We deliver tools and spare parts to work sites that vehicles cannot reach. We need an electric load-carrying multirotor drone that folds for transport and that a crew of two can prepare in the field.

1. Quantity: 100 aircraft a year.
2. Carry 8 kg in a closed box with a door. Goods measure up to 240 mm long, 200 mm wide and 200 mm high.
3. Hover for 0.23 hours with the full load.
4. Run at 52 V, to suit our chargers, and hover fully loaded on 5.4 kW or less.
5. Total thrust of at least 1.6 times the loaded weight.
6. With rotors turning, fit a clear square of 2.3 m.
7. Folded by hand without tools, stand within 1.1 m by 1.1 m and 1.0 m high.
8. Weigh no more than 36 kg with battery and empty box.
9. Battery exchanged by hand, without tools, and impossible to insert the wrong way round.
10. Landing gear, box and battery come off the flying part as one unit, by hand.
11. Survive a 3 g landing with full load. Landing sites slope up to 5 degrees.
12. Work outdoors in dust and light rain.
13. See ahead by camera, sense obstacles ahead and behind, show a light at each arm end, and hold heading near steel structures.
14. The pilot can stop the motors by radio. A control on the aircraft keeps them dead while someone works on it.

**Design reasoning**

**What 8 kg in the air asks for**

I estimate 32 kg with battery and empty box, so 40 kg loaded: 392 N, or 98 N for each of four rotors. I size hover for 103 N, which leaves 2 kg in hand. That takes 4.4 N m at 2,400 rpm. Four rotors at 251 rad/s then need 4.4 kW at the shafts, or 5.4 kW from the battery at 82 % efficiency.

The worst flight load is 180 N of lift at one rotor. A 3 g landing with the 2 kg in hand used up, shared by all four legs, puts 42 × 9.81 × 3 / 4 = 309 N on each.

**Large rotors inside 2.3 m**

Four 950 mm propellers stand on a 1,080 mm square. Their tips pass 130 mm apart, and the aircraft spans 2,030 mm. Their discs total 2.8 m².

Eight rotors set round the edge of a 2.3 m square would measure 767 mm each with their tips touching, and sweep 3.7 m². Four with tips touching would sweep 4.2 m², with half as many arms to fold. Eight in coaxial pairs would keep four arms. But four more sets of the same stator, magnet ring and blades add 4.8 kg and bring the aircraft to 36.8 kg, over the limit. Either would offer a way to survive a dead motor. Four rotors do not, and I accept that only with a parachute that stops the motors and opens by itself. It must share the 2 kg in hand with the wider landing gear asked for below, and the height below which it cannot help has to be tested.

**Arms that swing round the body**

With fixed arms the motors alone span 1,080 + 115 = 1,195 mm, which is too wide. Removable arms pack small, but every set-up would remake a 75 A connection, and arms of opposite rotation could be swapped. So each arm folds 120° about a vertical hinge 385 mm out, all the same way round. The folded motors then span 986 mm.

At the fold, 180 N × 379 mm gives 68 N m. The joint tries to open about the top edge of its 51 mm sleeves, so the two pins share 68 / 0.0255 = 2.7 kN. One pin is the hinge. The other is a captive cam that hooks the halves together. Its load acts 0.52 mm off centre, while friction at a coefficient of 0.1 resists at about 1.1 mm, so it stays shut. A sprung lever behind a stud is the second safeguard.

Forks and tongues are milled 7075; the pins are hardened 420 stainless. The arm tubes are 6061, 45 by 1.5 mm. At the socket mouth, 180 N × 564 mm on the ground tube end gives 51 MPa. Carbon tube would be lighter, but with aluminium the estimate stays under the 36 kg limit, which weighing has to confirm.

**Direct drive and folding blades**

A reduction stage would allow a smaller motor but adds a wearing part to each arm. I choose a direct outrunner with a 104 by 20 mm stator at 80 rpm per volt, which gives 0.119 N m per ampere. Full lift takes 7.9 N m, or 66 A; the controller allows 75 A. Hover's 4.4 N m lies below the rated 5.4. Top speed of 3,200 rpm raises 40 V of back-EMF against the 52 V supply.

Two 6002 bearings carry the shaft. The lower takes the 180 N of lift, against a static rating of nearly 3 kN.

Each blade pivots 35 mm from the shaft and straightens as it spins. With its mass taken at mid-length, which is the safe side, it pulls 0.092 × 0.255 × 335² = 2.6 kN. Hub and strap hold the pivot pin from both ends.

**Box below, battery between**

A battery under the canopy would mean opening the canopy and lifting 11 kg past the rotors. Instead the pack slides sideways onto a tray that is also the box's lid. Unequal ribs on the pack admit it one way only, and a plunger locks it.

Two hoops of 25 by 2 mm 6061 tube carry the tray on cross rails. In the 3 g landing, 309 N acts 120 mm from the nearest latch clamp and puts 48 MPa in the hoop's top. If the skids also grip outward with half that force, 155 N × 367 mm bends a leg to about 84 MPa at its clamp-pin hole.

Four toggle latches, each drawn to 320 N, hold the body on the hoops. Even if all 720 N of thrust passed through them, each would see 180 N. The parachute may jerk harder as it opens, and its test must show that the latches then keep hold of gear, battery and load. Two dowels at the front locate the body and admit it one way round.

**Body, canopy and sensors**

Two 3 mm 7075 plates clamp four milled arm sockets. The canopy is 2 mm ABS with 3° of draft, so it lifts off its tool. Bent pans close its nose and tail.

The nose carries the camera, and brackets on the knee rails hold radars ahead and behind. Two satellite antennas 332 mm apart give a heading that does not depend on the compass. The flight controller stands on gel dampers. Lamps sit in the arm ends, two of which also carry a small clevis.

**Current and leads**

A 14-cell, 30 Ah pack rated for 300 A feeds a distribution board. Two 10 AWG leads and a signal cable run inside each arm. They coil between rubber grips so that the fold draws out slack, and rounded nylon guides keep them off the edges.

The speed controller sits on the tube, under a finned lid that takes its heat. The stop line runs from the radio through a tail button to the gate drivers of all four controllers, past every processor.

**Processes for 100 a year**

Plates, pans, tray and box are laser-cut, and bent where needed; this needs no dedicated tools. Metal joint, motor and clamp parts are milled or turned. In the hinge tongue, propeller hub, motor base and bell, the fits that must agree are cut in one set-up. End caps, guides, cases and brackets are sintered nylon, where hollow shapes need no supports. Only the canopy has a forming tool. Motors' wound parts, blades, bearings, latches, battery and avionics are bought. The distribution and controller boards are made to our own layout.

**Building and servicing**

The gear is built first, round the tray, and the box is then hung beneath it. Arms are completed on the bench and pushed into the sockets. The top plate's screws clock the tubes before the sockets are clamped. Propellers go on last, after motor order and stop have been tested without them.

In the field, the battery plug and three M8 plugs come off by hand, then the four latches.

**Check against the brief**

- Quantity: processes suit 100 a year.
- Load: 8 kg is within the sized thrust. The door's latch tabs leave 221 mm, the length inside is 284 mm, and the open door leaves about 245 mm of height. Met.
- Hover time: 52 × 30 × 0.8 / 5,400 = 0.23 h. To be tested; there is no margin.
- Supply and power: 52 V met; 5.4 kW to be tested.
- Thrust: 720 / 392 = 1.8, or 720 / 412 = 1.7 with the 2 kg in hand used up. That passes by only 9 % on estimates, so lift and mass have to be measured.
- Span: 2,030 mm. Met.
- Folded: 986 mm square over the motors, under 1,030 mm with the blades laid along the sides, and about 854 mm high. Met.
- Mass: 32 kg, or 34 kg with parachute and wider landing gear, an estimate to be confirmed by weighing.
- Battery exchange and gear removal by hand: met. Turned round, the pack's 14 mm rib would meet a groove 8.5 mm high, so it cannot go in.
- Crew of two: folds, latches, plugs and battery all work by hand, and lifting 34 kg puts 17 kg on each. Whether two can set it up on site has to be tried.
- 3 g landing: to be tested. The hoops have margin while all four legs share the load: 84 MPa against a yield of about 240. One leg that took it all would see 4 × 84 = 336 MPa and bend. How much the first leg takes on a 5° slope has to be worked out, and the hoops' wall thickened to suit. That landing, and the printed skid tees, then need a drop test.
- Slope: with the centre of mass estimated 560 mm up and skids 160 mm to each side, it tips at about 16°. Met for 5°, but the track is narrow, and wind or sideways drift eats into that. The skids must stand wider apart; how far has to be worked out for wind and drift, and the legs may then bend harder.
- Dust and rain: to be tested. Controllers are sealed, but the motors rely on varnish and bearing lips, and the body is vented at the arms. The cargo box has plain side walls, but its sheets leave gaps of up to 5 mm round the door and end panel, which would let rain in on the goods. Foam strips close them round the door and above the end panel. A bead of sealant, run in once the end panel is riveted, fills the 1 to 2.4 mm at its foot. Until the box has passed the rain test, goods that must stay dry need wrapping.
- Camera, radars and lights: met. Heading near steel: to be tested.
- Motor stops: both provided; to be proved before the first flight.
- Folded arms are held by friction, estimated at 7 N m. That is only about an arm's own weight when the aircraft lies on its side. So each aircraft comes with a 3.5 m webbing strap with a hand-pulled buckle, which in transport goes once round all four motor mounts, a way of less than 3 m. The arms cannot swing out until it is off, and it stays on the ground. The strap isn't in the model yet and must join the parts list before release.

**What release still waits for**

The parachute, the wider landing gear with its thicker hoops, and the transport strap are not yet in the model that follows, and all three hold up its release. The parachute's size, its seat on the body and the points that take its pull have still to be worked out.

design.py (build123d, millimetres) builds the pieces and their assembly, and ends with product, the parts list, where each made piece names the folder of its shop programs. Its other words: bodies: what moves as one, the first standing still; joins: how the copies of a body hold; joints: a tree, each at 0 in the pose drawn; stops: copies that meet at the end of a range; loops: pins that close a linkage; cables: drawn only; order: each copy with the way it comes from, and how far; show: about six seconds of the product at work; limbs: a latch, tab or flap that bends as part of its piece; carries: the load of its use; yearly: how many are made in a year; spec: the ratings, loads, sizes and flows of such a product; drives: what moves each axis; tools: tool points with their payload; balances: it walks, flies, swims or balances; tolerances: datums, sizes and fits that matter, by piece. Part 1 of 4:

FILE: design.py
"""Load-carrying X quadrotor: folding arms and blades, faceted canopy, latched hoop gear with battery and box. The nose is at -x."""
import functools
import math

from build123d import *


ON_FLOOR = (Align.CENTER, Align.CENTER, Align.MIN)
HANGING = (Align.CENTER, Align.CENTER, Align.MAX)
CLEAR = {3: 3.4, 4: 4.5, 5: 5.5, 6: 6.6}  # ISO 273 clearance holes
PITCH = {3: 0.5, 4: 0.7, 5: 0.8, 6: 1}
LEAD_IN, BOND, RUNNING, TIGHT = 0.5, 0.3, 0.04, 0.04  # chamfer; gap of a bonded seat; play of a pin; interference
PLAY = 0.1  # of a clamped seat
SPRING_PIN, CROSS_PIN_L, HOOP_PIN_L, HOOP_PIN_TOP = 3, 24, 10, 19.5  # the spring pins that locate the landing gear
RIVET_D, RIVET_HOLE = 4, 4.1
TAPPING_D, TAPPING_PILOT, TAPPING_CLEAR = 2.9, 2.3, 3.3

# Arms. Their pieces lie along x, outward, with z up from the tube's axis.
ARM_Z, SPAN = 660, 1080
ARM_ANGLES = (45, 135, 225, 315)
MOTOR_R = SPAN / math.sqrt(2)
TUBE_D, TUBE_WALL, GROUND_D = 45, 1.5, 44.8  # the tubes' ends are ground to size
FOLD_R, FOLD_ANGLE = 385, 120

# Centre frame
PLATE_T, PLATE_GAP = 3, 54
FLOOR_Z = -PLATE_GAP / 2
PLATE_X, PLATE_Y, PLATE_ARM, PLATE_HORN = 172, 181, 204, 41
TOP_WAIST, TOP_OPENING = 110, 136
SOCKET_FROM, SOCKET_STEP, SOCKET_TO, SOCKET_STOP = 112, 168, 200, 118
SOCKET_D, SOCKET_FLAT, CABLE_WAY = 53, 38, 40
SOCKET_SCREWS = [(x, y) for x in (122, 154) for y in (-14, 14)]
SOCKET_PIN = 138
KEEL_W, KEEL_Z, KEEL_SCREW = 18, -44, (186, -35)
SLIT_W, SLIT_SAW, SLIT_END = 2, 63, (182, -52)

# Fold
SLEEVE_D, SLEEVE_L, SLEEVE_STOP, SLEEVE_RIVET = 51, 68, 14, 50  # the rivets of each sleeve stand level with the tube's axis
KNUCKLE_Y, KNUCKLE_R, EAR_L, EAR_TOP, EAR_GAP, EAR_PLAY, EAR_ROOT = 39, 10, 22, 24, 18, 0.5, 3.2
PIN_D, JOURNAL_D, PIN_HEX = 8, 12, 10
HINGE_SEAT, HINGE_THREAD, HINGE_RELIEF, HINGE_RELIEF_W, HINGE_HEX_T = -15, 6, 4.6, 2, 2.5
FRICTION_D, FRICTION_T, SPRING_WELL, SPRING_WELL_DEEP = 19, 1, 16.3, 2.5  # the hinge's brake
HINGE_SPRING, HINGE_SPRING_SHUT = (16, 8.2, 0.9, 0.35), 0.25  # DIN 2093 A: outside, bore, thickness, free cone; how far it is pressed
LOCK_D, LOCK_HEAD_D, LOCK_HEAD_T, LOCK_SCREW_DEEP, CLIP_GROOVE, CLIP_T, PIN_TAIL = 10, 16, 3, 8, 8, 1, 3.5
CAM_R, CAM_THROW, CAM_SHORT, CAM_PLAY, LOCK_SWING = 5.35, 0.6, 60, 0.3, 100  # shut, the cam stands so many degrees short of its highest point
HOOK_LEAN, HOOK_TIP, HOOK_BACK, HOOK_ROOM, HOOK_CORNER = 30, 1.2, 26.5, 6.2, 3.5
DRAG_Z, DRAG_GROOVE, DRAG_W, DRAG_BORE, DRAG_CORD = 19, 9.6, 2, 9.5, 1.5  # an O-ring, squeezed by a fifth, keeps the lock pin from shaking round
GRIP_T, GRIP_R, GRIP_LEADS, GRIP_BACK, SQUEEZE, SLIT = 6, 7, [(330, 5), (210, 5), (90, 2.5)], 7.5, 0.4, 0.2  # the leads' angle about the tube and their diameter
MOUTH_BORE, MOUTH_ROUND, MOUTH_BACK = 27, 5.5, 0.5  # the leads' guide on each side of the fold
LEVER_T, LEVER_L, LEVER_W, LEVER_TIP, LEVER_RISE, LEVER_TURN = 1.2, 76, 18, 14, 20, 22
STUD_X, STUD_LIFT, STOP_R = 40, 2.8, 17  # the lever's safety stud, the degrees that lift the lever over it, and its stop when open

# Motor mount and arm end, about the rotor's axis
MOUNT_D, MOUNT_BACK, MOUNT_L, MOUNT_STOP, MOUNT_WAY = 52, -50, 58, 14, 40
MOUNT_W, MOUNT_TOP, FOOT_W, FOOT_Z, MOUNT_ROOT = 48, 37, 28, -30, 6.5
CRADLE_W, CRADLE_Z = 40, 27
MOUNT_RIVETS, CAP_SCREW_X = (0, -40), 22
MOTOR_SCREW_X, MOTOR_SCREW_Z, MOTOR_SCREW_DEEP, MOTOR_SCREW_HOLE = 17, 32, 7.5, 4.3
CAP_D, CAP_TIP, CAP_WALL, CAP_SPIGOT_WALL = 44, 86, 2, 6.5
LAMP_X, LAMP_Z, LAMP_D, LAMP_SKIRT, LAMP_WALL, LED_D = 57, 16, 33, 2, 1.5, 20
CLEVIS_TIP, CLEVIS_JAW, CLEVIS_Z, CLEVIS_W, CLEVIS_T = 110, 11, (-3, 20), 12, 2.5

# Motor: 36 slots, 42 poles
BELL_D, BELL_TOP, BELL_UNDER, BELL_RIM, BELL_SPIGOT, BELL_RECESS = 115, 81, 76, 74, 72, 106
BELL_BOSS_D, BELL_BOSS_Z, BELL_BORE, BELL_VENT = 44, 84, 16, (27, 48)
RING_BORE, RING_Z, MAGNET_T, MAGNET_W, POLES = 111, 48, 3, 6.6, 42
STATOR_D, STATOR_Z, STATOR_H, STATOR_BORE, SLOTS = 104, 51.5, 20, 42, 36
YOKE_D, TOOTH_W, SHOE, COIL_END = 78, 3.4, 1.5, 3.5
BOSS_D, DISH_D, DISH_TOP, DISH_VENT, STATOR_STEP_D = 58, (92, 113), 47, (32, 50), 48
SPOKES, SPOKE_W, VENT_R = 6, 7, 4.5
BEARING_BORE, BEARING_D, BEARING_W, BEARING_RING, BALL_D, BEARING_STOP = 15, 32, 9, 20.4, 4.76, 28  # 6002-2RS C3
WAVE_D, WAVE_BORE, WAVE_T, WAVE_H = 31.6, 26.4, 0.4, 1.6  # under the upper bearing, which floats
BEARING_Z = (31.5, 62)
SPACER_D, SHAFT_HEAD_D, SHAFT_HEAD_T, RETAINER_T, SHAFT_THREAD = 19.5, 20, 4, 4, 14

# Propeller hub
PIVOT_R, HUB_W, HUB_T, HUB_BOSS_D, HUB_BOSS_T, HUB_CIRCLE = 35, 28, 7, 40, 12, 31  # the arms carry the blades' flapping and seat the pins
WASHER_D, WASHER_T, STRAP_T, STRAP_W, STRAP_WAIST = 24, 1, 3, 24, 14
BLADE_PIN_HEAD, BLADE_PIN_HEAD_T, BLADE_PIN_THREAD, BLADE_PIN_TOP = 13, 2, 5, 120
STRAP_HOLE, NUT_WASHER_T, SHIM_D, SHIM_T = 5.05, 1, 14, 0.5
BLADE_SPRING, BLADE_SPRING_ROOM = (16, 8.2, 0.6, 0.45), 0.8  # DIN 2093 B, pressed 0.25 to 330 N

# Canopy, about the arm axes' crossing. Corners are (x, y, z) on the +y side.
SKIN, SKIN_ROUND, SKIN_DRAFT = 2, 4, 3
RIM_Z, RIM_ROUND = -23.5, 6
SIDE_X, SIDE_Y, SIDE_SLOPE = 15, 175, 0.5  # the diamond's side corner
NOSE_X, NOSE_Y, CHEEK_X = -279, 26, -195
TAIL_X, TAIL_Y, WAIST_X = 332, 56, 150
NOSE_TOP, BROW, PEAK, SPINE = (-273, 25, 118), (-154, 25, 168), (28, 25, 194), (262, 8, 136)
SHOULDER, TEMPLE, CHIN, HIP = (-187, 80, 147), (30, 75, 170), (0, 173, 23), (121, 112, 127)
NOTCH, TAIL_TIP, TAIL_RIDGE = (165, 96, 96), (323, 48, 146), (323, 0, 153)
BEVEL = 1.5  # the strip along the large facet's rear edge
NOSE_LINE = [(-176, RIM_Z), (-226, 40), (-286, 68)]  # the rim rises to the nose and the tail
TAIL_LINE = [(176, RIM_Z), (243, 58), (336, 125)]
BULGE_Z, MOUTH = -42, 205
BULGE = [(95, 61, 102), (135, 60, 100), (175, 53, 90), (215, 37, 73)]  # along the arm: place, half width, height

# Blade: place along it, chord, thickness, pitch angle, middle across, middle height, fullness
BLADE_L, ROOT_D, ROOT_T, BLADE_BORE, BUSH_D, BLADE_LAND = 440, 28, 14, 8.05, 12, 0.8
BLADE = [(0, 23, 13.5, 0, 0, 0, 0.3), (22, 25, 13.5, 1, 0, 0, 0.32), (55, 46, 11.5, 17, -4, -3, 0.45), (100, 68, 9, 18, -8, -3, 0.55), (170, 66, 7.2, 14, -7, -4, 0.55),
         (260, 56, 5.6, 11, -5, -5, 0.55), (350, 43, 4, 9, -3, -7, 0.55), (410, 30, 2.6, 8, -3, -9, 0.55), (BLADE_L, 12, 1.4, 7, -8, -11, 0.55)]
BLADE_STATIONS, CAMBER = 26, 0.035
BLADE_Z = BELL_BOSS_Z + HUB_T + WASHER_T + ROOT_T / 2
SHIM_Z = BLADE_Z + ROOT_T / 2 + WASHER_T
STRAP_Z = SHIM_Z + SHIM_T + BLADE_SPRING_ROOM

# Speed controller, about the middle of its heat sink
ESC_X, ESC_L, ESC_W, ESC_FLOOR, ESC_TOP, ESC_WALL, ESC_CORNER = -113, 104, 58, 24, 46, 2, 6
ESC_NOSE, ESC_NOSE_W, ESC_NOSE_TOP = 26, 32, 45  # the nose is long enough to cover a slot that passes the plugs
ESC_SCREWS, ESC_BOSS_R = [(x, y) for x in (-47, 47) for y in (-24, 24)], 4.5
ESC_RIM, GASKET_T, GASKET_SHUT, ESC_COLLAR_D = 3, 1.5, 1, 5  # the lid stops on four collars and squeezes its gasket by a third
BAND_X, BAND_W, BAND_D, BAND_EAR, BAND_EAR_T, BAND_GAP, BAND_SCREWS = -20, 32, 53, 30, 6, 1, (-9, 9)
TUBE_SLOT_X, TUBE_SLOT, LINER_T, LINER_PLAY = -61, (30, 21), 1.2, 0.3  # the leads' way into the tube, which passes an XT90 plug
LEAD_SEAL_Z, LEAD_SEAL_T, LEAD_SEAL_TIGHT, SEAL_LEADS = 20.5, 4, 0.6, [(-3, -4, 5), (-3, 4, 5), (6, 3.5, 2.5), (6, -3.5, 1.6)]  # each lead's place and diameter
SINK_T, FIN_H, FIN_GAP, FIN_PITCH, FINS, SINK_THREAD = 4, 7, 3.5, 5, 11, 7
ESC_BOARD, ESC_NOTCH, BOARD_T, PAD_T = (96, 50), 6, 1.6, 0.5
ESC_BOARD_SCREWS = [(x, y) for x in (-37.5, 37.5) for y in (-20.5, 20.5)]
ESC_SUPPLY_PADS = [(-37.3, -5.7), (-37.3, 5.7)]
ESC_PHASE_PADS = [(26.8, y) for y in (-11, 0, 11)]
ESC_SIGNAL_PAD, ESC_LAMP_PAD = (-44, -12), (-44, 12)
PHASE_SOCKET, PHASE_FLANGE, PHASE_PITCH, PHASE_Z, PHASE_PLUG = (10, 26, 11), 1.5, 7, 33.5, (4, 7)  # the motor's socket, and its plug's grip and nose

# Avionics bay
PDB_SIZE, PDB_POST = 104, 8
PDB_SCREWS = [(x, y) for x in (-47, 47) for y in (-22, 22)]
PDB_BATTERY_PADS, PDB_LEAD_HOLE = [(-43, -9), (-43, 9)], 6.5
PDB_ARM_R, PDB_PLUG, PDB_OUTLETS = 56, (44, 1.5), [(0, -45), (0, 45)]
PDB_SIGNALS, PDB_STOP, PDB_COMMANDS = (44, -9.6), (44, 13.2), [(16, 44), (-16, 44), (-16, -44), (16, -44)]
XT_SIZE, XT_NOSE, XT_PITCH, XT_HOLE, XT_PIN_R = (20, 22, 11), 8, 11, 3.8, 50  # XT90
DECK_T, DECK_POST, DECK_R, DECK_SIZE, DAMPER = 2, 20, 64, (76, 56), 15
FC_SIZE, FC_SCREWS = (72, 52, 22), [(x, y) for x in (-28, 28) for y in (-19, 19)]
UNIT_SIZE, UNIT_Y, UNIT_SCREW_X = (56, 36, 16), 98, 20
MAIN_GROMMET, MAIN_HOLE, MAIN_LEADS = (-88, 0), 30, [(0, -5, 8), (0, 5, 8), (-8, 0, 2.5)]  # each lead's place and diameter
GEAR_SOCKETS, GEAR_SOCKET_HOLE, GEAR_SOCKET_L, GEAR_PLUG_L = [(-120, -18), (92, -11), (92, 11)], 10.2, 12, 28  # M8 connectors: front radar, load module, rear radar
NOSE_T, TAIL_T = 1.2, 2  # the tail pan takes a blow on the stop button
PAN_BEND, PAN_TAB, PAN_GAP, PAN_SCREW, PAN_NOSE_END, PAN_TAIL_END = 2, 22, 1.5, (159, 32), -269, 319
LUG_X, LUG_W, LUG_H, LUG_REACH, LUG_FOOT, LUG_T = 38, 22, 30, 44, 9, 4
SEAL_W, SEAL_T, SEAL_X = 7, 5, 62
SWITCH_HOLE, SWITCH_ALONG = 12.2, 0.45

# Camera, antennas, radars
CAMERA_Z, CAMERA_HOLE, CAMERA_D, CAMERA_PROUD = 85, 14.2, 24, 11
WHIP_AT, WHIP_HOLE, WHIP_LEAN, WHIP_L = (-156, -62), 6.5, 24, 104  # SMA bulkhead
MAST_R, MAST_W, MAST_D, MAST_TOP, GNSS_D, GNSS_H, GNSS_SCREW = 235, 22, 36, 62, 23, 44, 14.5
RADAR_SIZE, RADAR_TILT, RADAR_Z, RADAR_X, RADAR_SCREW = (20, 90, 74), 11, 458, (264, 210), 22
BRACKET_W, BRACKET_PAD, BRACKET_POST = 24, (6, 60, 50), 196

# Landing gear, from the floor
HOOP_D, HOOP_WALL, HOOP_BEND, HOOP_X, HOOP_Y, HOOP_TOP, HOOP_SHOULDER = 25, 2, 60, 190, 160, 587, 78
SKID_D, SKID_WALL, SKID_L, FOAM_D, FOAM_L = 20, 1.5, 640, 36, 90
SKID_Z = FOAM_D / 2
HOOP_FOOT = SKID_Z + SKID_D / 2 + 2
TEE_WALL, TEE_L, TEE_H, TEE_SCREWS = 3, 56, 48, [(x, z) for x in (-18, 18) for z in (18, 38)]
CLAMP_GAP, CLAMP_ACROSS, CLAMP_W, CLAMP_T, CLAMP_SCREW, CLAMP_CORNER = 1, 46, 26, 15, 17.5, 4
RAIL_BOSS_D, RAIL_BOSS_L = 25, 20
KNEE_RAIL, TRAY_RAIL_Z = (164, 535), 367
RAIL_L = 2 * (HOOP_Y - CLAMP_GAP / 2 - CLAMP_T)
LATCH_X, BLOCK_W, BLOCK_SCREW_X, BLOCK_SINK, BLOCK_PIN_X = 50, 40, 15, 4.5, 12
BLOCK_T = PLATE_Y - HOOP_Y - CLAMP_GAP / 2
GEAR_RAIL_L, GEAR_RAIL_H, GEAR_RAIL_WEB, GEAR_RAIL_W, GEAR_RAIL_FLANGE, NOTCH_PLAY = 186, 30, 14, 40, 6, 8
GEAR_RAIL_SCREWS, GEAR_RAIL_SCREW_Y, FACE_SCREWS = (-86, 0, 86), 148, [(-89, -7), (0, -11), (89, -7)]
DOWEL_Y, DOWEL_D, DOWEL_L, DOWEL_NOSE, DOWEL_SINK, DOWEL_SLOT = 174, 6, 18, (2, 4), 1.5, 2
TIE_T, TIE_W, TIES_AT = 1.2, 3.6, [(-1, -46), (1, -80), (1, 46)]  # ties hold the gear's three leads on the knee rails
GEAR_RAIL_Z = ARM_Z + FLOOR_Z - PLATE_T
HOOK_Z = 623

# Toggle latch and catch plate. The bail is drawn shut, 1.5 past dead centre. Free, it is 0.4 shorter, so its bowed legs pull with 320 N; passing dead centre asks 0.16 more.
LATCH_L, LATCH_W, LATCH_TIP, LATCH_T, LATCH_PIN, LATCH_Z = 36, 15, 10, 1, 3, 603
LATCH_PIVOT, LATCH_RISE, LATCH_BASE, LATCH_HOLES, LATCH_HOLE, LATCH_SWING = 7, 4, 22.2, (-6.5, -16), 3.1, 130
BAIL_D, BAIL_Z, BAIL_BACK = 2.5, 5.5, 11
BAIL_FRONT = HOOK_Z - LATCH_Z + BAIL_D / 2
BAIL_BOW = [(-BAIL_BACK, 9.3), (7, 13), (14, 13), (BAIL_FRONT, 7)]
SAFETY_T, SAFETY_W, SAFETY_BARB, SAFETY_PUSH = 0.4, 5, 0.7, 7  # a spring tongue hooks through the lever, and is pushed back so many degrees
CATCH_W, CATCH_T, CATCH_SPAN, CATCH_HOOK, CATCH_HOOK_T, CATCH_HOLE_X, CATCH_PITCH = 42, 2, (-4, 7), 8, 2.5, 2.5, 32

TRAY_T, TRAY_L, TRAY_FLANGE, TRAY_FLANGE_L, TRAY_TONGUE, TRAY_SCREW_Y = 2, 404, 26, 350, 244, 90
TRAY_Z = TRAY_RAIL_Z + SKID_D / 2
CRUSH_D, CRUSH_HOLE = 8, 8.1  # a spacer through the rail takes each bolt's squeeze
BOX_L, BOX_W, BOX_Z, BOX_T, BOX_BEND = 300, 280, 50, 1.2, 10
BOX_TOP = TRAY_Z - 3
BOX_SEAL_W, BOX_SEAL_T, BOX_SEAL_GAP, LID_SEAL_H = 8, 5, 0.5, 15  # foam strips round the door and under the lid's ends
LID_RIVETS, LID_RIVET_Z, END_RIVET_Z, END_FLANGE, END_RIVET_X = (-90, 0, 90), 361, (90, 210, 330), 22, 137
DOOR_PIVOT, DOOR_EAR, DOOR_TOP, DOOR_PLAY, DOOR_SPRING = (-136, 340), 46, 372, 1, 0.5
KNOB_Y, KNOB_Z, TAB_H, TAB_LEG, TAB_RIVET = 96, 128, 36, 28, (-131, 9)
KNOB_D, KNOB_DEEP, KNOB_STEM, KNOB_SQUARE, KNOB_WING, KNOB_CAM = 16, 9, 10, 7, (4, 32, 9), (28, 12, 2)
BUNG_AT, BUNG_HOLE = (-88, 128), 24
MODULE_SIZE, MODULE_AT, MODULE_SCREWS = (66, 42, 13), (70, 224), [(x, z) for x in (-28, 28) for z in (-16, 16)]
BATTERY_SIZE, HUMP, HUMP_W, HUMP_H = (270, 180, 124), (-132, -40), 120, 34
RUNNER_W, RUNNER_H, GUIDE_PLAY = 5, (8, 14), 0.5  # a rib along each end of the pack; they differ, so that it goes in one way only
GUIDE_H, GUIDE_W, GUIDE_FOOT, GUIDE_FOOT_T, GUIDE_RIVET = 22, 15, 32, 4, (24, 78)
GUIDE_FLARE, GUIDE_STOP = (8, 14, 5), (16, 9)  # the mouth: out, along, up; the end stop: in, thick
PLUNGER_AT, PLUNGER_D, PLUNGER_PITCH, PLUNGER_THREAD, PLUNGER_PIN, PLUNGER_TRAVEL, PLUNGER_NUT = (-50, 28), 12, 1.5, 20, 6, 6, (15, 2.8)
PLUG_SIZE, PLUG_AT = (22, 40, 30), (50, 90)


def facing(point, way):
    """A place whose z points that way."""
    return Location(Plane(point, z_dir=way))


def signs(count=2):
    return [(a, b) for a in (-1, 1) for b in (-1, 1)] if count == 2 else (-1, 1)


def turned(point, angle):
    return tuple(Vector(point).rotate(Axis.Z, angle))


def bent(points, thick, radius):
    """The section of a bent sheet whose middle runs through the points."""
    with BuildSketch() as section:
        with BuildLine():
            FilletPolyline(*points, radius=radius + thick / 2)
        trace(line_width=thick)
    return section.sketch


# ---- Canopy and blades

def facet(a, b, c):
    """The plane through three corners, facing up."""
    normal = (Vector(b) - Vector(a)).cross(Vector(c) - Vector(a))
    return Plane(a, z_dir=normal if normal.Z > 0 else -normal)


def wall(a, b):
    """A drafted wall that stands on the rim from a to b; the outside is on the left."""
    out = Vector(a[1] - b[1], b[0] - a[0]).normalized()
    return Plane((*a, RIM_Z), z_dir=out + Vector(0, 0, math.tan(math.radians(SKIN_DRAFT))))


def across(a, b):
    """A facet through a and b that lies level across the aircraft."""
    return facet(a, b, Vector(a) + Vector(0, 10, 0))


def side_y(x):
    return SIDE_Y - SIDE_SLOPE * (abs(x) - SIDE_X)


FRONT_WALL = wall((CHEEK_X, side_y(CHEEK_X)), (-SIDE_X, SIDE_Y))
REAR_WALL = wall((SIDE_X, SIDE_Y), (WAIST_X, side_y(WAIST_X)))
CHEEK_WALL = wall((NOSE_X, NOSE_Y), (CHEEK_X, side_y(CHEEK_X)))
NOSE_WALL = wall((NOSE_X, 0), (NOSE_X, NOSE_Y))
TAIL_WALL = wall((WAIST_X, side_y(WAIST_X)), (TAIL_X, TAIL_Y))
STERN_WALL = wall((TAIL_X, TAIL_Y), (TAIL_X, 0))
CAMERA = facing((NOSE_X + (CAMERA_Z - RIM_Z) * math.tan(math.radians(SKIN_DRAFT)), 0, CAMERA_Z), NOSE_WALL.z_dir)


def faceted(middle, sides, inset):
    """A block cut back to the facets, those of sides on both sides, with rounded edges."""
    with BuildPart() as block:
        with Locations((0, 0, RIM_Z - 40)):
            Box(900, 600, 400, align=ON_FLOOR)
        mirrored = [Plane((p.origin.X, -p.origin.Y, p.origin.Z), z_dir=(p.z_dir.X, -p.z_dir.Y, p.z_dir.Z)) for p in sides]
        for plane in middle + sides + mirrored:
            split(bisect_by=plane.offset(-SKIN_ROUND), keep=Keep.BOTTOM)
        offset(amount=SKIN_ROUND - inset, kind=Kind.ARC)
    return block.part


def canopy_body(inset):
    """The canopy as a solid, its skirt run on below the rim; inset gives the room inside."""
    large = facet(SHOULDER, TEMPLE, CHIN)
    crease = large.intersect(REAR_WALL).position
    strip = Plane(crease, z_dir=large.z_dir + REAR_WALL.z_dir).offset(-BEVEL)
    hull = faceted([NOSE_WALL, across(NOSE_TOP, BROW), across(BROW, PEAK), across(PEAK, SPINE)],
                   [CHEEK_WALL, FRONT_WALL, wall((-SIDE_X, SIDE_Y), (SIDE_X, SIDE_Y)), REAR_WALL, large, strip,
                    facet(SHOULDER, TEMPLE, PEAK), facet(TEMPLE, HIP, SPINE), facet(HIP, NOTCH, SPINE)], inset)
    tail = faceted([STERN_WALL, wall((70, 0), (70, 10))], [TAIL_WALL, facet(NOTCH, TAIL_TIP, TAIL_RIDGE)], inset)
    with BuildPart() as bulge:
        for r, half, high in BULGE:
            with BuildSketch(Plane.YZ.offset(r - inset * (r == BULGE[-1][0]))):
                with Locations((0, BULGE_Z)):
                    Ellipse(high - inset, half - inset, rotation=-90)
        loft()
    with BuildPart() as body:
        add(hull)
        add(tail)
        for angle in ARM_ANGLES:
            add(bulge.part, rotation=(0, 0, angle))
    return body.part


def make_canopy():
    with BuildPart() as canopy:
        add(canopy_body(0))
        add(canopy_body(SKIN), mode=Mode.SUBTRACT)
        with BuildSketch(Plane.XZ) as rim:
            Polygon(*NOSE_LINE[::-1], *TAIL_LINE, (400, TAIL_LINE[-1][1]), (400, -200), (-400, -200), (-400, NOSE_LINE[-1][1]), align=None)
            fillet(rim.vertices().filter_by(lambda v: round(v.X) in (NOSE_LINE[1][0], TAIL_LINE[1][0])), RIM_ROUND)
        extrude(amount=300, both=True, mode=Mode.SUBTRACT)
        for angle in ARM_ANGLES:  # the bulges' mouths
            with Locations(Rot(0, 0, angle) * Pos(MOUTH + 10, 0, 0)):
                Box(20, 100, 120, mode=Mode.SUBTRACT)
        with Locations(CAMERA):
            Cylinder(CAMERA_HOLE / 2, 10, mode=Mode.SUBTRACT)
    return canopy.part


def blade_row(x):
    """The blade's sizes at x, on smooth curves through the rows."""
    k = max(i for i, row in enumerate(BLADE[:-1]) if row[0] <= max(x, 0))
    rate = lambda i, j: (BLADE[i + 1][j] - BLADE[i][j]) / (BLADE[i + 1][0] - BLADE[i][0])

    def slope(i, j):
        p, q = rate(max(i - 1, 0), j), rate(min(i, len(BLADE) - 2), j)
        return 2 * p * q / (p + q) if p * q > 0 else 0

    h = BLADE[k + 1][0] - BLADE[k][0]
    t = (x - BLADE[k][0]) / h
    return [(1 + 2 * t) * (1 - t) ** 2 * BLADE[k][j] + t * (1 - t) ** 2 * h * slope(k, j) + t * t * (3 - 2 * t) * BLADE[k + 1][j] + t * t * (t - 1) * h * slope(k + 1, j) for j in range(1, 7)]


def blade_point(x, u, side):
    """(y, z) at x, u of the chord behind the leading edge: on the back (1), the face (-1) or the camber line (0)."""
    chord, thick, pitch, y, z, full = blade_row(x)
    pitch, slim = math.radians(pitch), (full - 0.3) * 4
    v = u ** (1 - 0.36 * slim)
    half = BLADE_LAND / 2 + (thick - BLADE_LAND) / 2 * (4 * v * (1 - v)) ** full * (1 - slim * u ** 3 / 2)
    along = (0.5 - u) * chord
    return y + along * math.cos(pitch), z + along * math.sin(pitch) + CAMBER * chord * 4 * u * (1 - u) * slim + side * half


def blade_line(x, side):
    return [blade_point(x, (1 - math.cos(math.pi * k / 12)) / 2, side) for k in range(13)]


def make_blade_ccw():
    """Bought: a closed carbon shell on a foam core, solid round its bushed eye."""
    with BuildPart() as vane:
        for k in range(BLADE_STATIONS):
            x = BLADE_L * k / (BLADE_STATIONS - 1)
            back, face = blade_line(x, 1), blade_line(x, -1)
            with BuildSketch(Plane.YZ.offset(x)):
                with BuildLine():
                    Spline(*back)
                    Line(back[-1], face[-1])
                    Spline(*face[::-1])
                    Line(face[0], back[0])
                make_face()
        loft()
        Cylinder(ROOT_D / 2, ROOT_T)
        with Locations(*[facing((0, 0, side * ROOT_T / 2), (0, 0, side)) for side in signs(1)]):  # flat seats for the washers
            Cylinder(ROOT_D / 2 - 1, ROOT_T, align=ON_FLOOR, mode=Mode.SUBTRACT)
        Hole(BUSH_D / 2)
    return vane.part


def make_blade_cw():
    with BuildPart() as vane:
        mirror(make_blade_ccw(), about=Plane.XZ)
    return vane.part


# ---- Centre frame

def arm_points(points):
    """The points of one arm's share of an outline, for all four arms."""
    return [turned(p, angle)[:2] for angle in ARM_ANGLES for p in points]


LUG_WAY = Vector(SIDE_SLOPE, 1).normalized()
LUG_PLACES = [Location(Plane((a * LUG_X, b * side_y(LUG_X), 0), x_dir=(a * LUG_WAY.X, b * LUG_WAY.Y, 0), z_dir=(0, 0, 1))) for a, b in signs()]
LUG_SCREWS = [tuple((place * Pos(7 - LUG_REACH, 0, 0)).position)[:2] for place in LUG_PLACES]
DECK_POSTS = [turned((DECK_R, 0), angle)[:2] for angle in (0, 90, 180, 270)]
PAN_SCREWS = [(a * PAN_SCREW[0], b * PAN_SCREW[1]) for a, b in signs()]
RAIL_SCREWS = [(x, b * GEAR_RAIL_SCREW_Y) for b in signs(1) for x in GEAR_RAIL_SCREWS]
UNIT_SCREWS = [(a * UNIT_SCREW_X, b * UNIT_Y) for b, a in signs()]
CLINCH_HOLE = {3: 4.2, 4: 5.4}


def make_bottom_plate():
    notch = KEEL_W / 2 + 2
    horn = [turned(p, 45)[:2] for p in ((PLATE_ARM, -PLATE_HORN), (PLATE_ARM, -notch), (SOCKET_STEP - 2, -notch), (SOCKET_STEP - 2, notch), (PLATE_ARM, notch), (PLATE_ARM, PLATE_HORN))]
    quarter = [(PLATE_X, horn[0][1] - 12), *horn, (horn[-1][0] - 12, PLATE_Y)]
    half = quarter + [(-x, y) for x, y in quarter[::-1]]
    with BuildPart() as plate:
        with BuildSketch() as outline:
            Polygon(*half, *[(-x, -y) for x, y in half], align=None)
            fillet(outline.vertices(), 3)
            for d, places in ((CLEAR[4], arm_points(SOCKET_SCREWS) + RAIL_SCREWS + LUG_SCREWS + DECK_POSTS + PAN_SCREWS), (CLEAR[3], PDB_SCREWS + UNIT_SCREWS),
                              (MAIN_HOLE, [MAIN_GROMMET]), (GEAR_SOCKET_HOLE, GEAR_SOCKETS), (WHIP_HOLE, [WHIP_AT])):
                with Locations(*places):
                    Circle(d / 2, mode=Mode.SUBTRACT)
        extrude(amount=PLATE_T)
    return plate.part


def make_top_plate():
    root = TOP_WAIST * math.sqrt(2) - SOCKET_D / 2
    with BuildPart() as plate:
        with BuildSketch() as outline:
            Polygon(*arm_points([(root, -SOCKET_D / 2), (SOCKET_STEP - 4, -SOCKET_FLAT / 2 - 2), (SOCKET_STEP - 4, SOCKET_FLAT / 2 + 2), (root, SOCKET_D / 2)]), align=None)
            RegularPolygon(TOP_OPENING / 2, 8, major_radius=False, rotation=22.5, mode=Mode.SUBTRACT)
            fillet(outline.vertices(), 6)
            with Locations(*arm_points(SOCKET_SCREWS + [(SOCKET_PIN, 0)])):
                Circle(CLEAR[4] / 2, mode=Mode.SUBTRACT)
        extrude(amount=PLATE_T)
    return plate.part


def socket_section(front):
    with BuildSketch() as section:
        Circle(SOCKET_D / 2)
        if front:
            with Locations((0, KEEL_Z)):
                Rectangle(KEEL_W, -KEEL_Z, align=(Align.CENTER, Align.MIN))
            fillet(section.vertices().filter_by(lambda v: abs(abs(v.X) - KEEL_W / 2) < 0.01 and v.Y > KEEL_Z), MOUNT_ROOT)
            fillet(section.vertices().group_by(Axis.Y)[0], 3)
        else:
            lean = (SOCKET_D - SOCKET_FLAT) / 2
            Rectangle(SOCKET_D, PLATE_GAP)
            chamfer(section.vertices(), lean)
    return section.sketch


def tube_seat(mouth, stop, way, length, gap=BOND):
    """The bore for an arm tube along x from its mouth to its stop, with a lead-in, and the cable way behind."""
    r, out = (GROUND_D + gap) / 2, math.copysign(1, mouth - stop)
    with BuildPart() as seat:
        with BuildSketch():
            Polygon((mouth, 0), (mouth, r + LEAD_IN), (mouth - out * LEAD_IN, r), (stop, r), (stop, way / 2), (mouth - out * length, way / 2), (mouth - out * length, 0), align=None)
        revolve(axis=Axis.X)
    return seat.part


def make_arm_socket():
    with BuildPart() as socket:
        for front, start, end in ((False, SOCKET_FROM, SOCKET_STEP), (True, SOCKET_STEP, SOCKET_TO)):
            with BuildSketch(Plane.YZ.offset(start)):
                add(socket_section(front))
            extrude(amount=end - start)
        add(tube_seat(SOCKET_TO, SOCKET_STOP, CABLE_WAY, SOCKET_TO - SOCKET_FROM, PLAY), mode=Mode.SUBTRACT)
        with BuildSketch(Plane.XZ):  # the clamp's slit runs out as the saw does
            SlotCenterPoint((SLIT_END[0] + 30, SLIT_END[1]), SLIT_END, SLIT_SAW)
        extrude(amount=SLIT_W / 2, both=True, mode=Mode.SUBTRACT)
        with Locations(*SOCKET_SCREWS):
            Cylinder(4 / 2, PLATE_GAP, mode=Mode.SUBTRACT)
        with Locations((SOCKET_PIN, 0)):
            Cylinder(4 / 2, PLATE_GAP, align=ON_FLOOR, mode=Mode.SUBTRACT)
        for side, d in ((1, CLEAR[5]), (-1, 5)):
            with Locations(facing((KEEL_SCREW[0], 0, KEEL_SCREW[1]), (0, side, 0))):
                Cylinder(d / 2, KEEL_W, align=ON_FLOOR, mode=Mode.SUBTRACT)
    return socket.part


def pan_line(line, end, thick):
    """The middle of a pan's sheet: a tab on the bottom plate, then up along the canopy's rim to x = end."""
    (x0, z0), (x1, z1), (x2, z2) = line
    z, out = FLOOR_Z + thick / 2, math.copysign(1, x0)
    foot = x0 + (z - z0) * (x1 - x0) / (z1 - z0)
    return [(foot - out * PAN_TAB, z), (foot, z), (x1, z1), (end, z1 + (end - x1) * (z2 - z1) / (x2 - x1))]


def pan(line, walls, thick):
    """A sheet that closes the canopy from below, cut to lie inside its walls."""
    with BuildPart() as sheet:
        with BuildSketch(Plane.XZ):
            add(bent(line, thick, PAN_BEND))
        extrude(amount=SIDE_Y / 2, both=True)
        for plane in walls:
            for side in signs(1):
                inside = plane.offset(-SKIN - PAN_GAP)
                split(bisect_by=Plane((inside.origin.X, side * inside.origin.Y, inside.origin.Z), z_dir=(inside.z_dir.X, side * inside.z_dir.Y, inside.z_dir.Z)), keep=Keep.BOTTOM)
        with Locations(*[(x, y, FLOOR_Z) for x, y in PAN_SCREWS]):
            Cylinder(CLINCH_HOLE[4] / 2, 3 * thick, mode=Mode.SUBTRACT)
    return sheet.part


NOSE_PAN, TAIL_PAN = pan_line(NOSE_LINE, PAN_NOSE_END, NOSE_T), pan_line(TAIL_LINE, PAN_TAIL_END, TAIL_T)
SLOPE_FOOT, SLOPE_HEAD = (Vector(x, 0, z) for x, z in TAIL_PAN[1:3])
SWITCH = facing(SLOPE_FOOT + (SLOPE_HEAD - SLOPE_FOOT) * SWITCH_ALONG, (SLOPE_HEAD - SLOPE_FOOT).rotate(Axis.Y, 90)) * Pos(0, 0, TAIL_T / 2)


def make_nose_pan():
    with BuildPart() as sheet:
        add(pan(NOSE_PAN, [FRONT_WALL, CHEEK_WALL], NOSE_T))
        with Locations((*WHIP_AT, FLOOR_Z)):  # room for the antenna's nut
            Cylinder(8, 3 * NOSE_T, mode=Mode.SUBTRACT)
    return sheet.part


def make_tail_pan():
    with BuildPart() as sheet:
        add(pan(TAIL_PAN, [TAIL_WALL], TAIL_T))
        with Locations(SWITCH):
            Cylinder(SWITCH_HOLE / 2, 6, mode=Mode.SUBTRACT)
    return sheet.part


def make_canopy_lug():
    """Bonded inside the canopy; x = 0 is the wall's outside at the rim."""
    lean = math.tan(math.radians(SKIN_DRAFT))
    face = lambda z: -SKIN / math.cos(math.radians(SKIN_DRAFT)) - (z - RIM_Z) * lean
    foot, low, top = FLOOR_Z + LUG_FOOT, RIM_Z + 2, RIM_Z + LUG_H
    with BuildPart() as lug:
        with BuildSketch(Plane.XZ):
            Polygon((-LUG_REACH, FLOOR_Z), (-SEAL_W, FLOOR_Z), (-SEAL_W, low), (face(low), low), (face(top), top), (face(top) - LUG_T, top), (-LUG_REACH / 2, foot), (-LUG_REACH, foot), align=None)
        extrude(amount=LUG_W / 2, both=True)
        with Locations((7 - LUG_REACH, 0, FLOOR_Z)):
            Cylinder(5 / 2, LUG_FOOT, align=ON_FLOOR, mode=Mode.SUBTRACT)  # M4 heat-set insert
    return lug.part


def make_canopy_seal():
    """Squeezed by three tenths, it shuts the rim's gap over a gear rail; the bay stays vented at the arms."""
    y = lambda x: side_y(x) - SKIN / 2
    with BuildPart() as seal:
        with BuildSketch():
            add(bent([(-SEAL_X, y(SEAL_X)), (-SIDE_X, y(SIDE_X)), (SIDE_X, y(SIDE_X)), (SEAL_X, y(SEAL_X))], SEAL_W, 2))
        extrude(amount=SEAL_T)
    return seal.part


def make_controller_deck():
    with BuildPart() as deck:
        with BuildSketch() as outline:
            Rectangle(*DECK_SIZE)
            for angle in (0, 90):
                SlotCenterToCenter(2 * DECK_R, DAMPER + 1, rotation=angle)
            fillet(outline.vertices().filter_by(lambda v: max(abs(v.X), abs(v.Y)) < DECK_R - 1), 4)
            for d, places in ((CLEAR[4], DECK_POSTS), (CLEAR[3], FC_SCREWS)):
                with Locations(*places):
                    Circle(d / 2, mode=Mode.SUBTRACT)
        extrude(amount=DECK_T)
    return deck.part


def board_outline(size, notch=0):
    with BuildSketch() as outline:
        Rectangle(*size)
        if notch:
            with GridLocations(*size, 2, 2):
                Rectangle(2 * notch, 2 * notch, mode=Mode.SUBTRACT)
        fillet(outline.vertices(), 2 if notch else 3)
    return outline.sketch


def board(size, screws, notch=0):
    with BuildPart() as card:
        with BuildSketch():
            add(board_outline(size, notch))
            with Locations(*screws):
                Circle(3.2 / 2, mode=Mode.SUBTRACT)
        extrude(amount=BOARD_T)
    return card.part


def make_distribution_board():
    with BuildPart() as card:
        add(board((PDB_SIZE, PDB_SIZE), PDB_SCREWS))
        with Locations(*arm_points([(XT_PIN_R, side * XT_PITCH / 2) for side in signs(1)])):
            Hole(XT_HOLE / 2)
    return card.part


# ---- Arm tubes and fold

OUTER_FROM = FOLD_R + SLEEVE_STOP
OUTER_L = round(MOTOR_R + MOUNT_STOP - OUTER_FROM, 1)
OUTER_RIVETS = [FOLD_R + SLEEVE_RIVET] + [MOTOR_R + x for x in MOUNT_RIVETS]
TUBE_SLOT_R = MOTOR_R + ESC_X + TUBE_SLOT_X


def tube(d, wall, start, end):
    with BuildPart() as length:
        with BuildSketch(Plane.YZ.offset(start)):
            Circle(d / 2)
            Circle(d / 2 - wall, mode=Mode.SUBTRACT)
        extrude(amount=end - start)
    return length.part


ROOT_SPAN = (SOCKET_STOP, SOCKET_TO + 1, FOLD_R - SLEEVE_L - 1, FOLD_R - SLEEVE_STOP)
OUTER_SPAN = (OUTER_FROM, FOLD_R + SLEEVE_L + 1, round(MOTOR_R + MOUNT_BACK - 1), OUTER_FROM + OUTER_L)


def arm_tube(start, raw_from, raw_to, end):
    with BuildPart() as arm:
        add(tube(GROUND_D, TUBE_WALL - (TUBE_D - GROUND_D) / 2, start, end))
        add(tube(TUBE_D, TUBE_WALL, raw_from, raw_to))
    return arm.part


def make_root_tube():
    with BuildPart() as arm:
        add(arm_tube(*ROOT_SPAN))
        with Locations(facing((FOLD_R - SLEEVE_RIVET, 0, 0), (0, 1, 0))):
            Hole(RIVET_HOLE / 2)
        with Locations((SOCKET_PIN, 0, 0)):
            Cylinder(4.2 / 2, TUBE_D, align=ON_FLOOR, mode=Mode.SUBTRACT)
    return arm.part


def make_outer_tube():
    with BuildPart() as arm:
        add(arm_tube(*OUTER_SPAN))
        with Locations(*[facing((x, 0, 0), (0, 1, 0)) for x in OUTER_RIVETS]):
            Hole(RIVET_HOLE / 2)
        with BuildSketch():
            with Locations((TUBE_SLOT_R, 0)):
                SlotOverall(*TUBE_SLOT)
            with Locations((FOLD_R + STUD_X, 0)):
                Circle(CLEAR[3] / 2)
        extrude(amount=TUBE_D, mode=Mode.SUBTRACT)
    return arm.part


FORK_EARS = [(-EAR_TOP, -EAR_GAP / 2), (EAR_GAP / 2, EAR_TOP)]
TONGUE_EARS = [(FRICTION_T - EAR_GAP / 2, EAR_GAP / 2 - EAR_PLAY)]


def ear_section(ears):
    with BuildSketch() as section:
        Circle(SLEEVE_D / 2)
        for low, high in ears:
            with Locations((0, (low + high) / 2)):
                Rectangle(2 * (KNUCKLE_Y + KNUCKLE_R), high - low)
        fillet(section.vertices().filter_by(lambda v: abs(math.hypot(v.X, v.Y) - SLEEVE_D / 2) < 0.01 and abs(v.Y) > 1), EAR_ROOT)
    return section.sketch


WEB_X = -KNUCKLE_R * math.tan(math.radians(FOLD_ANGLE / 2))


def web_section():
    """The fork with the web between its hinge ears, on whose edge the folded tongue stops."""
    with BuildSketch() as section:
        add(ear_section(FORK_EARS))
        Rectangle(KNUCKLE_Y + KNUCKLE_R, 2 * EAR_GAP, align=(Align.MIN, Align.CENTER))
    return section.sketch


def hinge_half(ears, back, knuckles):
    """A sleeve along -x whose end face, the stop, is x = 0; knuckles stand out of it on these sides."""
    with BuildPart() as half:
        with BuildSketch(Plane.YZ):
            Circle(SLEEVE_D / 2)
        extrude(amount=-SLEEVE_L)
        with BuildSketch(Plane.YZ):
            add(ear_section(ears))
        extrude(amount=-EAR_L)
        with BuildSketch(Plane.YZ.offset(WEB_X)):
            add(back)
        extrude(amount=-EAR_L - WEB_X)
        for low, high in ears:
            with Locations(*[(0, side * KNUCKLE_Y, low) for side in knuckles]):
                Cylinder(KNUCKLE_R, high - low, align=ON_FLOOR)
        add(tube_seat(-SLEEVE_L, -SLEEVE_STOP, CABLE_WAY, SLEEVE_L), mode=Mode.SUBTRACT)
        with Locations(facing((-SLEEVE_RIVET, 0, 0), (0, 1, 0))):
            Hole(RIVET_HOLE / 2)
    return half.part


STOP_TURN = LEVER_TURN + LOCK_SWING + math.degrees(math.asin((LEVER_W + 7) / 2 / STOP_R))  # the open lever's edge meets an M4 head
STOP_AT = tuple(Vector(0, -KNUCKLE_Y) + turned((STOP_R, 0), STOP_TURN))[:2]


def make_hinge_fork():
    with BuildPart() as fork:
        add(hinge_half(FORK_EARS, web_section(), signs(1)))
        with Locations((0, -KNUCKLE_Y, 0)):
            Hole(LOCK_D / 2)
        with Locations((0, KNUCKLE_Y, HINGE_SEAT)):
            Cylinder(PIN_D / 2, EAR_TOP, align=ON_FLOOR, mode=Mode.SUBTRACT)
            Hole(HINGE_THREAD / 2)
        with Locations(*[(0, side * KNUCKLE_Y, EAR_TOP) for side in signs(1)]):
            CounterSinkHole(JOURNAL_D / 2, JOURNAL_D / 2 + LEAD_IN, EAR_TOP, 90)
        with Locations((*STOP_AT, EAR_TOP)):
            Hole(4 / 2, EAR_TOP)
    return fork.part


HOOK_FACE = CAM_R + CAM_THROW * math.cos(math.radians(CAM_SHORT))


def hook_pocket():
    """The room round the lock pin, open to the outside; its leaning side is the hook's face."""
    face = lambda y: ((HOOK_FACE + y * math.sin(math.radians(HOOK_LEAN))) / math.cos(math.radians(HOOK_LEAN)), KNUCKLE_Y + y)
    with BuildSketch() as pocket:
        Polygon((-HOOK_ROOM, KNUCKLE_Y - HOOK_ROOM), face(-HOOK_ROOM), face(2 * KNUCKLE_R), (-HOOK_ROOM, KNUCKLE_Y + 2 * KNUCKLE_R), align=None)
        fillet(pocket.vertices(), HOOK_CORNER)
    return pocket.sketch


def make_hinge_tongue():
    """One ear turns on the hinge pin; the other is a hook, which passes the lock pin's flat and which its cam draws in."""
    (low, high), = TONGUE_EARS
    with BuildPart() as tongue:
        add(hinge_half(TONGUE_EARS, ear_section(TONGUE_EARS), [-1]))
        with Locations((0, HOOK_BACK, low)):
            Box(KNUCKLE_R, KNUCKLE_Y - HOOK_TIP - HOOK_BACK, high - low, align=(Align.MIN,) * 3)
        extrude(hook_pocket(), amount=EAR_GAP / 2, both=True, mode=Mode.SUBTRACT)
        with Locations((0, -KNUCKLE_Y, high)):
            CounterBoreHole(PIN_D / 2, SPRING_WELL / 2, SPRING_WELL_DEEP)
        with Locations((0, -KNUCKLE_Y, high - SPRING_WELL_DEEP)):
            Cone(PIN_D / 2, PIN_D / 2 + LEAD_IN, LEAD_IN, align=HANGING, mode=Mode.SUBTRACT)
        with Locations((-STUD_X, 0, 0)):
            Cylinder(3 / 2, SLEEVE_D, align=ON_FLOOR, mode=Mode.SUBTRACT)
    return tongue.part


def make_lead_guide():
    """A nylon bell mouth in each half of the fold, over which the leads bend and slide."""
    with BuildPart() as guide:
        add(tube(CABLE_WAY - 0.2, (CABLE_WAY - 0.2 - MOUTH_BORE) / 2, MOUTH_BACK, GRIP_BACK - 0.2))
        fillet(guide.edges().group_by(Axis.X)[0].sort_by(SortBy.RADIUS)[0], MOUTH_ROUND)
    return guide.part


def lathed(profile):
    """A piece turned about z from its half section, (radius, z)."""
    with BuildPart() as piece:
        with BuildSketch(Plane.XZ):
            Polygon(*profile, align=None)
        revolve(axis=Axis.Z)
    return piece.part


PIN_R, LOCK_R, JOURNAL_FIT = ((d - RUNNING) / 2 for d in (PIN_D, LOCK_D, JOURNAL_D))
SPRING_Z = TONGUE_EARS[0][1] - SPRING_WELL_DEEP
HINGE_STEP = SPRING_Z + 2 * HINGE_SPRING[2] + HINGE_SPRING[3] - HINGE_SPRING_SHUT
HINGE_PIN = [(0, -EAR_TOP), (HINGE_THREAD / 2 - 0.7, -EAR_TOP), (HINGE_THREAD / 2, 0.7 - EAR_TOP), (HINGE_THREAD / 2, HINGE_SEAT), (PIN_R - LEAD_IN, HINGE_SEAT),
             (PIN_R, HINGE_SEAT + 1), (PIN_R, HINGE_STEP), (JOURNAL_FIT, HINGE_STEP), (JOURNAL_FIT, EAR_TOP), (0, EAR_TOP)]
CLIP_Z, LEVER_Z = -EAR_TOP - 0.2 - CLIP_T, EAR_TOP + LOCK_HEAD_T
CAM_FROM, CAM_TO = CAM_PLAY - EAR_GAP / 2, TONGUE_EARS[0][1] + CAM_PLAY
LOCK_PIN = [(0, -EAR_TOP - PIN_TAIL), (LOCK_R - LEAD_IN, -EAR_TOP - PIN_TAIL), (LOCK_R, -EAR_TOP - PIN_TAIL + LEAD_IN), (LOCK_R, CAM_FROM), (JOURNAL_FIT, CAM_FROM), (JOURNAL_FIT, EAR_TOP),
            (LOCK_HEAD_D / 2, EAR_TOP), (LOCK_HEAD_D / 2, LEVER_Z), (0, LEVER_Z)]


def make_hinge_pin():
    """Screwed down to its shoulder in the fork's lower ear, its step presses two nested disc springs on the tongue with 2 kN.
    The friction washer under the tongue then holds 7 N m, about the folded arm's own weight with the aircraft on its side."""
    with BuildPart() as pin:
        add(lathed(HINGE_PIN))
        with Locations((0, 0, HINGE_SEAT - HINGE_RELIEF_W)):
            add(ring(JOURNAL_D, HINGE_RELIEF, HINGE_RELIEF_W), mode=Mode.SUBTRACT)
        with BuildSketch(Plane.XY.offset(EAR_TOP)):
            RegularPolygon(PIN_HEX / 2, 6, major_radius=False)
        extrude(amount=HINGE_HEX_T)
    return pin.part


def cam_section():
    """Half of an eccentric circle, with the lever along x. Open, its flat lets the hook pass."""
    with BuildSketch() as section:
        with Locations(turned((CAM_THROW, 0), 180 - HOOK_LEAN + CAM_SHORT - LEVER_TURN)):
            Circle(CAM_R)
        Rectangle(2 * JOURNAL_D, JOURNAL_D, rotation=-LOCK_SWING - LEVER_TURN, align=(Align.CENTER, Align.MIN), mode=Mode.SUBTRACT)
    return section.sketch

def make_lock_pin():
    """A captive cam. Turned shut it draws the hook in by 0.7 and wedges the stop faces together."""
    with BuildPart() as pin:
        add(lathed(LOCK_PIN))
        with BuildSketch(Plane.XY.offset(CAM_FROM)):
            Circle(JOURNAL_D)
            add(cam_section(), mode=Mode.SUBTRACT)
        extrude(amount=CAM_TO - CAM_FROM, mode=Mode.SUBTRACT)
        for low, root, wide in ((CLIP_Z - 0.05, CLIP_GROOVE, CLIP_T + 0.05), (DRAG_Z - DRAG_W / 2, DRAG_GROOVE, DRAG_W)):  # DIN 6799 and O-ring grooves
            with Locations((0, 0, low)):
                add(ring(2 * JOURNAL_D, root, wide), mode=Mode.SUBTRACT)
        with BuildSketch(Plane.XY.offset(LEVER_Z)):
            RegularPolygon(PIN_HEX / 2, 6, major_radius=False)
        extrude(amount=LEVER_T - 0.1)
        with Locations((0, 0, LEVER_Z + LEVER_T - 0.1)):
            Hole(4 / 2, LOCK_SCREW_DEEP + 2)
    return pin.part


LEVER_LINE = [(-LEVER_W, LEVER_T / 2), (LEVER_L, LEVER_T / 2), tuple(Vector(LEVER_L, LEVER_T / 2) + turned((LEVER_TIP, 0), LEVER_RISE))[:2]]


def make_lock_lever():
    """A leaf of spring steel: shut, it lies behind a stud on the tongue, and must be lifted over it to open."""
    with BuildPart() as lever:
        with BuildSketch(Plane.XZ):
            add(bent(LEVER_LINE, LEVER_T, 4 * LEVER_T))
        extrude(amount=LEVER_W / 2, both=True)
        fillet(lever.edges().filter_by(lambda e: e.center().X > LEVER_L + LEVER_TIP / 2 and abs(e.length - LEVER_T) < 0.01), 5)
        with BuildSketch():
            Rectangle(LEVER_W, LEVER_W, align=(Align.MAX, Align.CENTER))
            Circle(LEVER_W / 2, mode=Mode.SUBTRACT)
            RegularPolygon((PIN_HEX + 0.2) / 2, 6, major_radius=False)
        extrude(amount=LEVER_T, mode=Mode.SUBTRACT)
    return lever.part


# ---- Motor mount, arm end and speed controller

def mount_section():
    with BuildSketch() as section:
        Circle(MOUNT_D / 2)
        Rectangle(MOUNT_W, MOUNT_TOP, align=(Align.CENTER, Align.MIN))
        Rectangle(FOOT_W, -FOOT_Z, align=(Align.CENTER, Align.MAX))
        fillet(section.vertices().filter_by(lambda v: abs(math.hypot(v.X, v.Y) - MOUNT_D / 2) < 0.01 and abs(v.Y) > 1), MOUNT_ROOT)
    return section.sketch


def make_motor_mount():
    """The cheeks are a close fit on the motor base's flats, so that the side screws clamp them."""
    with BuildPart() as mount:
        with BuildSketch(Plane.YZ):
            add(mount_section())
        extrude(amount=MOUNT_L / 2, both=True)
        with BuildSketch(Plane.YZ.offset(MOUNT_BACK)):
            Circle(MOUNT_D / 2)
        extrude(amount=-MOUNT_BACK)
        with Locations((0, 0, CRADLE_Z)):
            Box(MOUNT_L, CRADLE_W + RUNNING, MOUNT_TOP, align=ON_FLOOR, mode=Mode.SUBTRACT)
        chamfer(mount.edges().filter_by(Axis.X).group_by(Axis.Z)[-1].sort_by(Axis.Y)[1:3], LEAD_IN)
        add(tube_seat(MOUNT_BACK, MOUNT_STOP, MOUNT_WAY, MOUNT_L / 2 - MOUNT_BACK), mode=Mode.SUBTRACT)
        with Locations(*[facing((x, 0, 0), (0, 1, 0)) for x in MOUNT_RIVETS]):
            Hole(RIVET_HOLE / 2)
        with Locations(*[facing((side * MOTOR_SCREW_X, 0, MOTOR_SCREW_Z), (0, 1, 0)) for side in signs(1)]):
            Hole(MOTOR_SCREW_HOLE / 2)
        with Locations((CAP_SCREW_X, 0, 0)):
            Cylinder(TAPPING_CLEAR / 2, -FOOT_Z, align=HANGING, mode=Mode.SUBTRACT)
    return mount.part


def make_end_cap():
    start, centre, spigot = MOUNT_L / 2, CAP_TIP - CAP_D / 2, MOUNT_WAY / 2 - 0.2
    with BuildPart() as room:
        with BuildSketch():
            SlotCenterPoint((centre / 2, 0), (centre, 0), CAP_D - 2 * CAP_WALL)
            split(bisect_by=Plane.XZ, keep=Keep.BOTTOM)
        revolve(axis=Axis.X)
        split(bisect_by=Plane.YZ.offset(start + CAP_WALL))
        split(bisect_by=Plane.XY.offset(LAMP_Z - CAP_WALL), keep=Keep.BOTTOM)
    with BuildPart() as cap:
        with BuildSketch():
            with BuildLine():
                Polyline((CAP_TIP, 0), (MOUNT_STOP + 1, 0), (MOUNT_STOP + 1, spigot - 1), (MOUNT_STOP + 2, spigot), (start, spigot), (start, CAP_D / 2), (centre, CAP_D / 2))
                RadiusArc((centre, CAP_D / 2), (CAP_TIP, 0), CAP_D / 2)
            make_face()
        revolve(axis=Axis.X)
        with Locations((LAMP_X, 0, 0)):
            Cylinder(LAMP_D / 2 + CAP_WALL, LAMP_Z + LAMP_SKIRT, align=ON_FLOOR)
        with Locations((LAMP_X, 0, LAMP_Z)):
            Cylinder(LAMP_D / 2 + 0.15, CAP_D, align=ON_FLOOR, mode=Mode.SUBTRACT)
        add(room.part, mode=Mode.SUBTRACT)
        with BuildSketch(Plane.YZ):
            Circle(spigot - CAP_SPIGOT_WALL)
        extrude(amount=start + CAP_WALL, mode=Mode.SUBTRACT)
        with Locations((LAMP_X - LED_D / 4, 0, LAMP_Z)):  # the lamp's lead
            Hole(2, 2 * CAP_WALL)
        with Locations((CAP_SCREW_X, 0, 0)):
            Cylinder(TAPPING_PILOT / 2, CAP_D, align=HANGING, mode=Mode.SUBTRACT)
    return cap.part


def make_clevis_cap():
    """The end cap of two opposite arms, with an accessory clevis."""
    low, high = CLEVIS_Z
    with BuildPart() as cap:
        add(make_end_cap())
        with BuildSketch(Plane.XZ):
            Polygon((CAP_TIP - 1.5, low), (CLEVIS_TIP, low), (CLEVIS_TIP, high), (LAMP_X + LAMP_D / 2 + 1, high), (LAMP_X + LAMP_D / 2 + 1, LAMP_Z + 1), (CAP_TIP - 4.5, 10), align=None)
            with Locations((CLEVIS_TIP, (low + high) / 2)):
                Rectangle(2 * CLEVIS_JAW, high - low - 2 * CLEVIS_T, mode=Mode.SUBTRACT)
        extrude(amount=CLEVIS_W / 2, both=True)
        with Locations((CLEVIS_TIP - CLEVIS_JAW / 2, 0, 0)):
            Hole(CLEAR[3] / 2)
    return cap.part


def make_lamp_cover():
    with BuildPart() as cover:
        for r, mode in ((LAMP_D / 2, Mode.ADD), (LAMP_D / 2 - LAMP_WALL, Mode.SUBTRACT)):
            with BuildSketch(Plane.XZ):
                with BuildLine():
                    Polyline((0, LAMP_SKIRT + r), (0, 0), (r, 0), (r, LAMP_SKIRT))
                    RadiusArc((0, LAMP_SKIRT + r), (r, LAMP_SKIRT), r)
                make_face()
            revolve(axis=Axis.Z, mode=mode)
    return cover.part


BAND_HOLES = [(BAND_X + x, side * BAND_EAR) for x in BAND_SCREWS for side in signs(1)]


def band_half(hole):
    """The upper half of the band round the tube."""
    with BuildPart() as band:
        with BuildSketch(Plane.YZ.offset(BAND_X)):
            Circle(BAND_D / 2)
            RectangleRounded(2 * BAND_EAR + 8, BAND_GAP + 2 * BAND_EAR_T, 1.5)
            Circle(TUBE_D / 2, mode=Mode.SUBTRACT)
        extrude(amount=BAND_W / 2, both=True)
        split(bisect_by=Plane.XY.offset(BAND_GAP / 2))
        with Locations(*BAND_HOLES):
            Cylinder(hole / 2, 2 * BAND_EAR_T + 4, mode=Mode.SUBTRACT)
    return band.part


def make_controller_band():
    return band_half(TAPPING_CLEAR)


def case_room():
    with BuildSketch() as room:
        Rectangle(ESC_L - 2 * ESC_RIM, ESC_W - 2 * ESC_RIM)
        with Locations(*ESC_SCREWS):
            Circle(ESC_BOSS_R, mode=Mode.SUBTRACT)
    return room.sketch


def make_controller_case():
    nose = -ESC_L / 2 - ESC_NOSE
    with BuildPart() as case:
        with BuildSketch(Plane.XY.offset(ESC_FLOOR)):
            RectangleRounded(ESC_L, ESC_W, ESC_CORNER)
        extrude(amount=ESC_TOP - GASKET_SHUT - ESC_FLOOR)
        fillet(case.edges().group_by(Axis.Z)[0], 3)
        add(band_half(TAPPING_PILOT))
        with Locations((BAND_X, 0, BAND_EAR_T + 4)):  # the saddle
            Box(BAND_W, TUBE_D + 2, ESC_FLOOR - BAND_EAR_T - 3, align=ON_FLOOR)
        for inset, mode in ((0, Mode.ADD), (ESC_WALL, Mode.SUBTRACT)):  # the nose leads the cables down into the tube
            with BuildSketch(Plane.XZ) as side:
                with Locations((nose + inset, 12 - inset)):
                    Rectangle(ESC_NOSE + 6, ESC_NOSE_TOP - 12, align=(Align.MIN, Align.MIN))
                fillet(side.vertices().group_by(Axis.X)[0].sort_by(Axis.Y)[-1], 16 - inset)
            extrude(amount=ESC_NOSE_W / 2 - inset, both=True, mode=mode)
        with BuildSketch(Plane.XY.offset(ESC_FLOOR + ESC_WALL)):
            add(case_room())
        extrude(amount=ESC_TOP, mode=Mode.SUBTRACT)
        with Locations((-ESC_L / 2 + 7, 0, 12)):  # the nose's back wall, under the floor
            Box(ESC_WALL * 2, ESC_NOSE_W, ESC_FLOOR - 11, align=ON_FLOOR)
        with Locations((nose + 1, 0, 12)):  # the nose's floor
            Box(ESC_NOSE + 6, ESC_NOSE_W - ESC_WALL, TUBE_D / 2 + ESC_WALL - 12, align=(Align.MIN, Align.CENTER, Align.MIN))
        with BuildSketch(Plane.YZ):
            Circle(TUBE_D / 2)
        extrude(amount=ESC_L, both=True, mode=Mode.SUBTRACT)
        for inset, mode in ((LINER_PLAY, Mode.ADD), (LINER_PLAY + LINER_T, Mode.SUBTRACT)):  # a liner keeps the leads off the slot's edge and clocks the case
            with BuildSketch(Plane.XY.offset(12)):
                with Locations((TUBE_SLOT_X, 0)):
                    SlotOverall(*[size - 2 * inset for size in TUBE_SLOT])
            extrude(amount=ESC_FLOOR - 12 + (ESC_WALL if mode == Mode.SUBTRACT else 0), mode=mode)
        with BuildSketch(Plane.YZ):
            Circle(TUBE_D / 2 - TUBE_WALL - 0.5)
        extrude(amount=ESC_L, both=True, mode=Mode.SUBTRACT)
        with Locations(*[(x, y, ESC_TOP) for x, y in ESC_SCREWS]):
            Cylinder(ESC_COLLAR_D / 2, GASKET_SHUT + 1, align=HANGING)
            Hole(TAPPING_PILOT / 2, 11)
        with Locations((ESC_L / 2, 0, PHASE_Z - PHASE_SOCKET[2] / 2)):  # the motor's socket drops into a notch, its leads already soldered to the board
            Box(3 * ESC_RIM, PHASE_SOCKET[1] + 0.2, ESC_TOP, align=ON_FLOOR, mode=Mode.SUBTRACT)
    return case.part


def make_lid_gasket():
    with BuildPart() as gasket:
        with BuildSketch():
            RectangleRounded(ESC_L, ESC_W, ESC_CORNER)
            add(case_room(), mode=Mode.SUBTRACT)
            with Locations(*ESC_SCREWS):
                Circle(ESC_COLLAR_D / 2 + 0.1, mode=Mode.SUBTRACT)
        extrude(amount=GASKET_T)
    return gasket.part
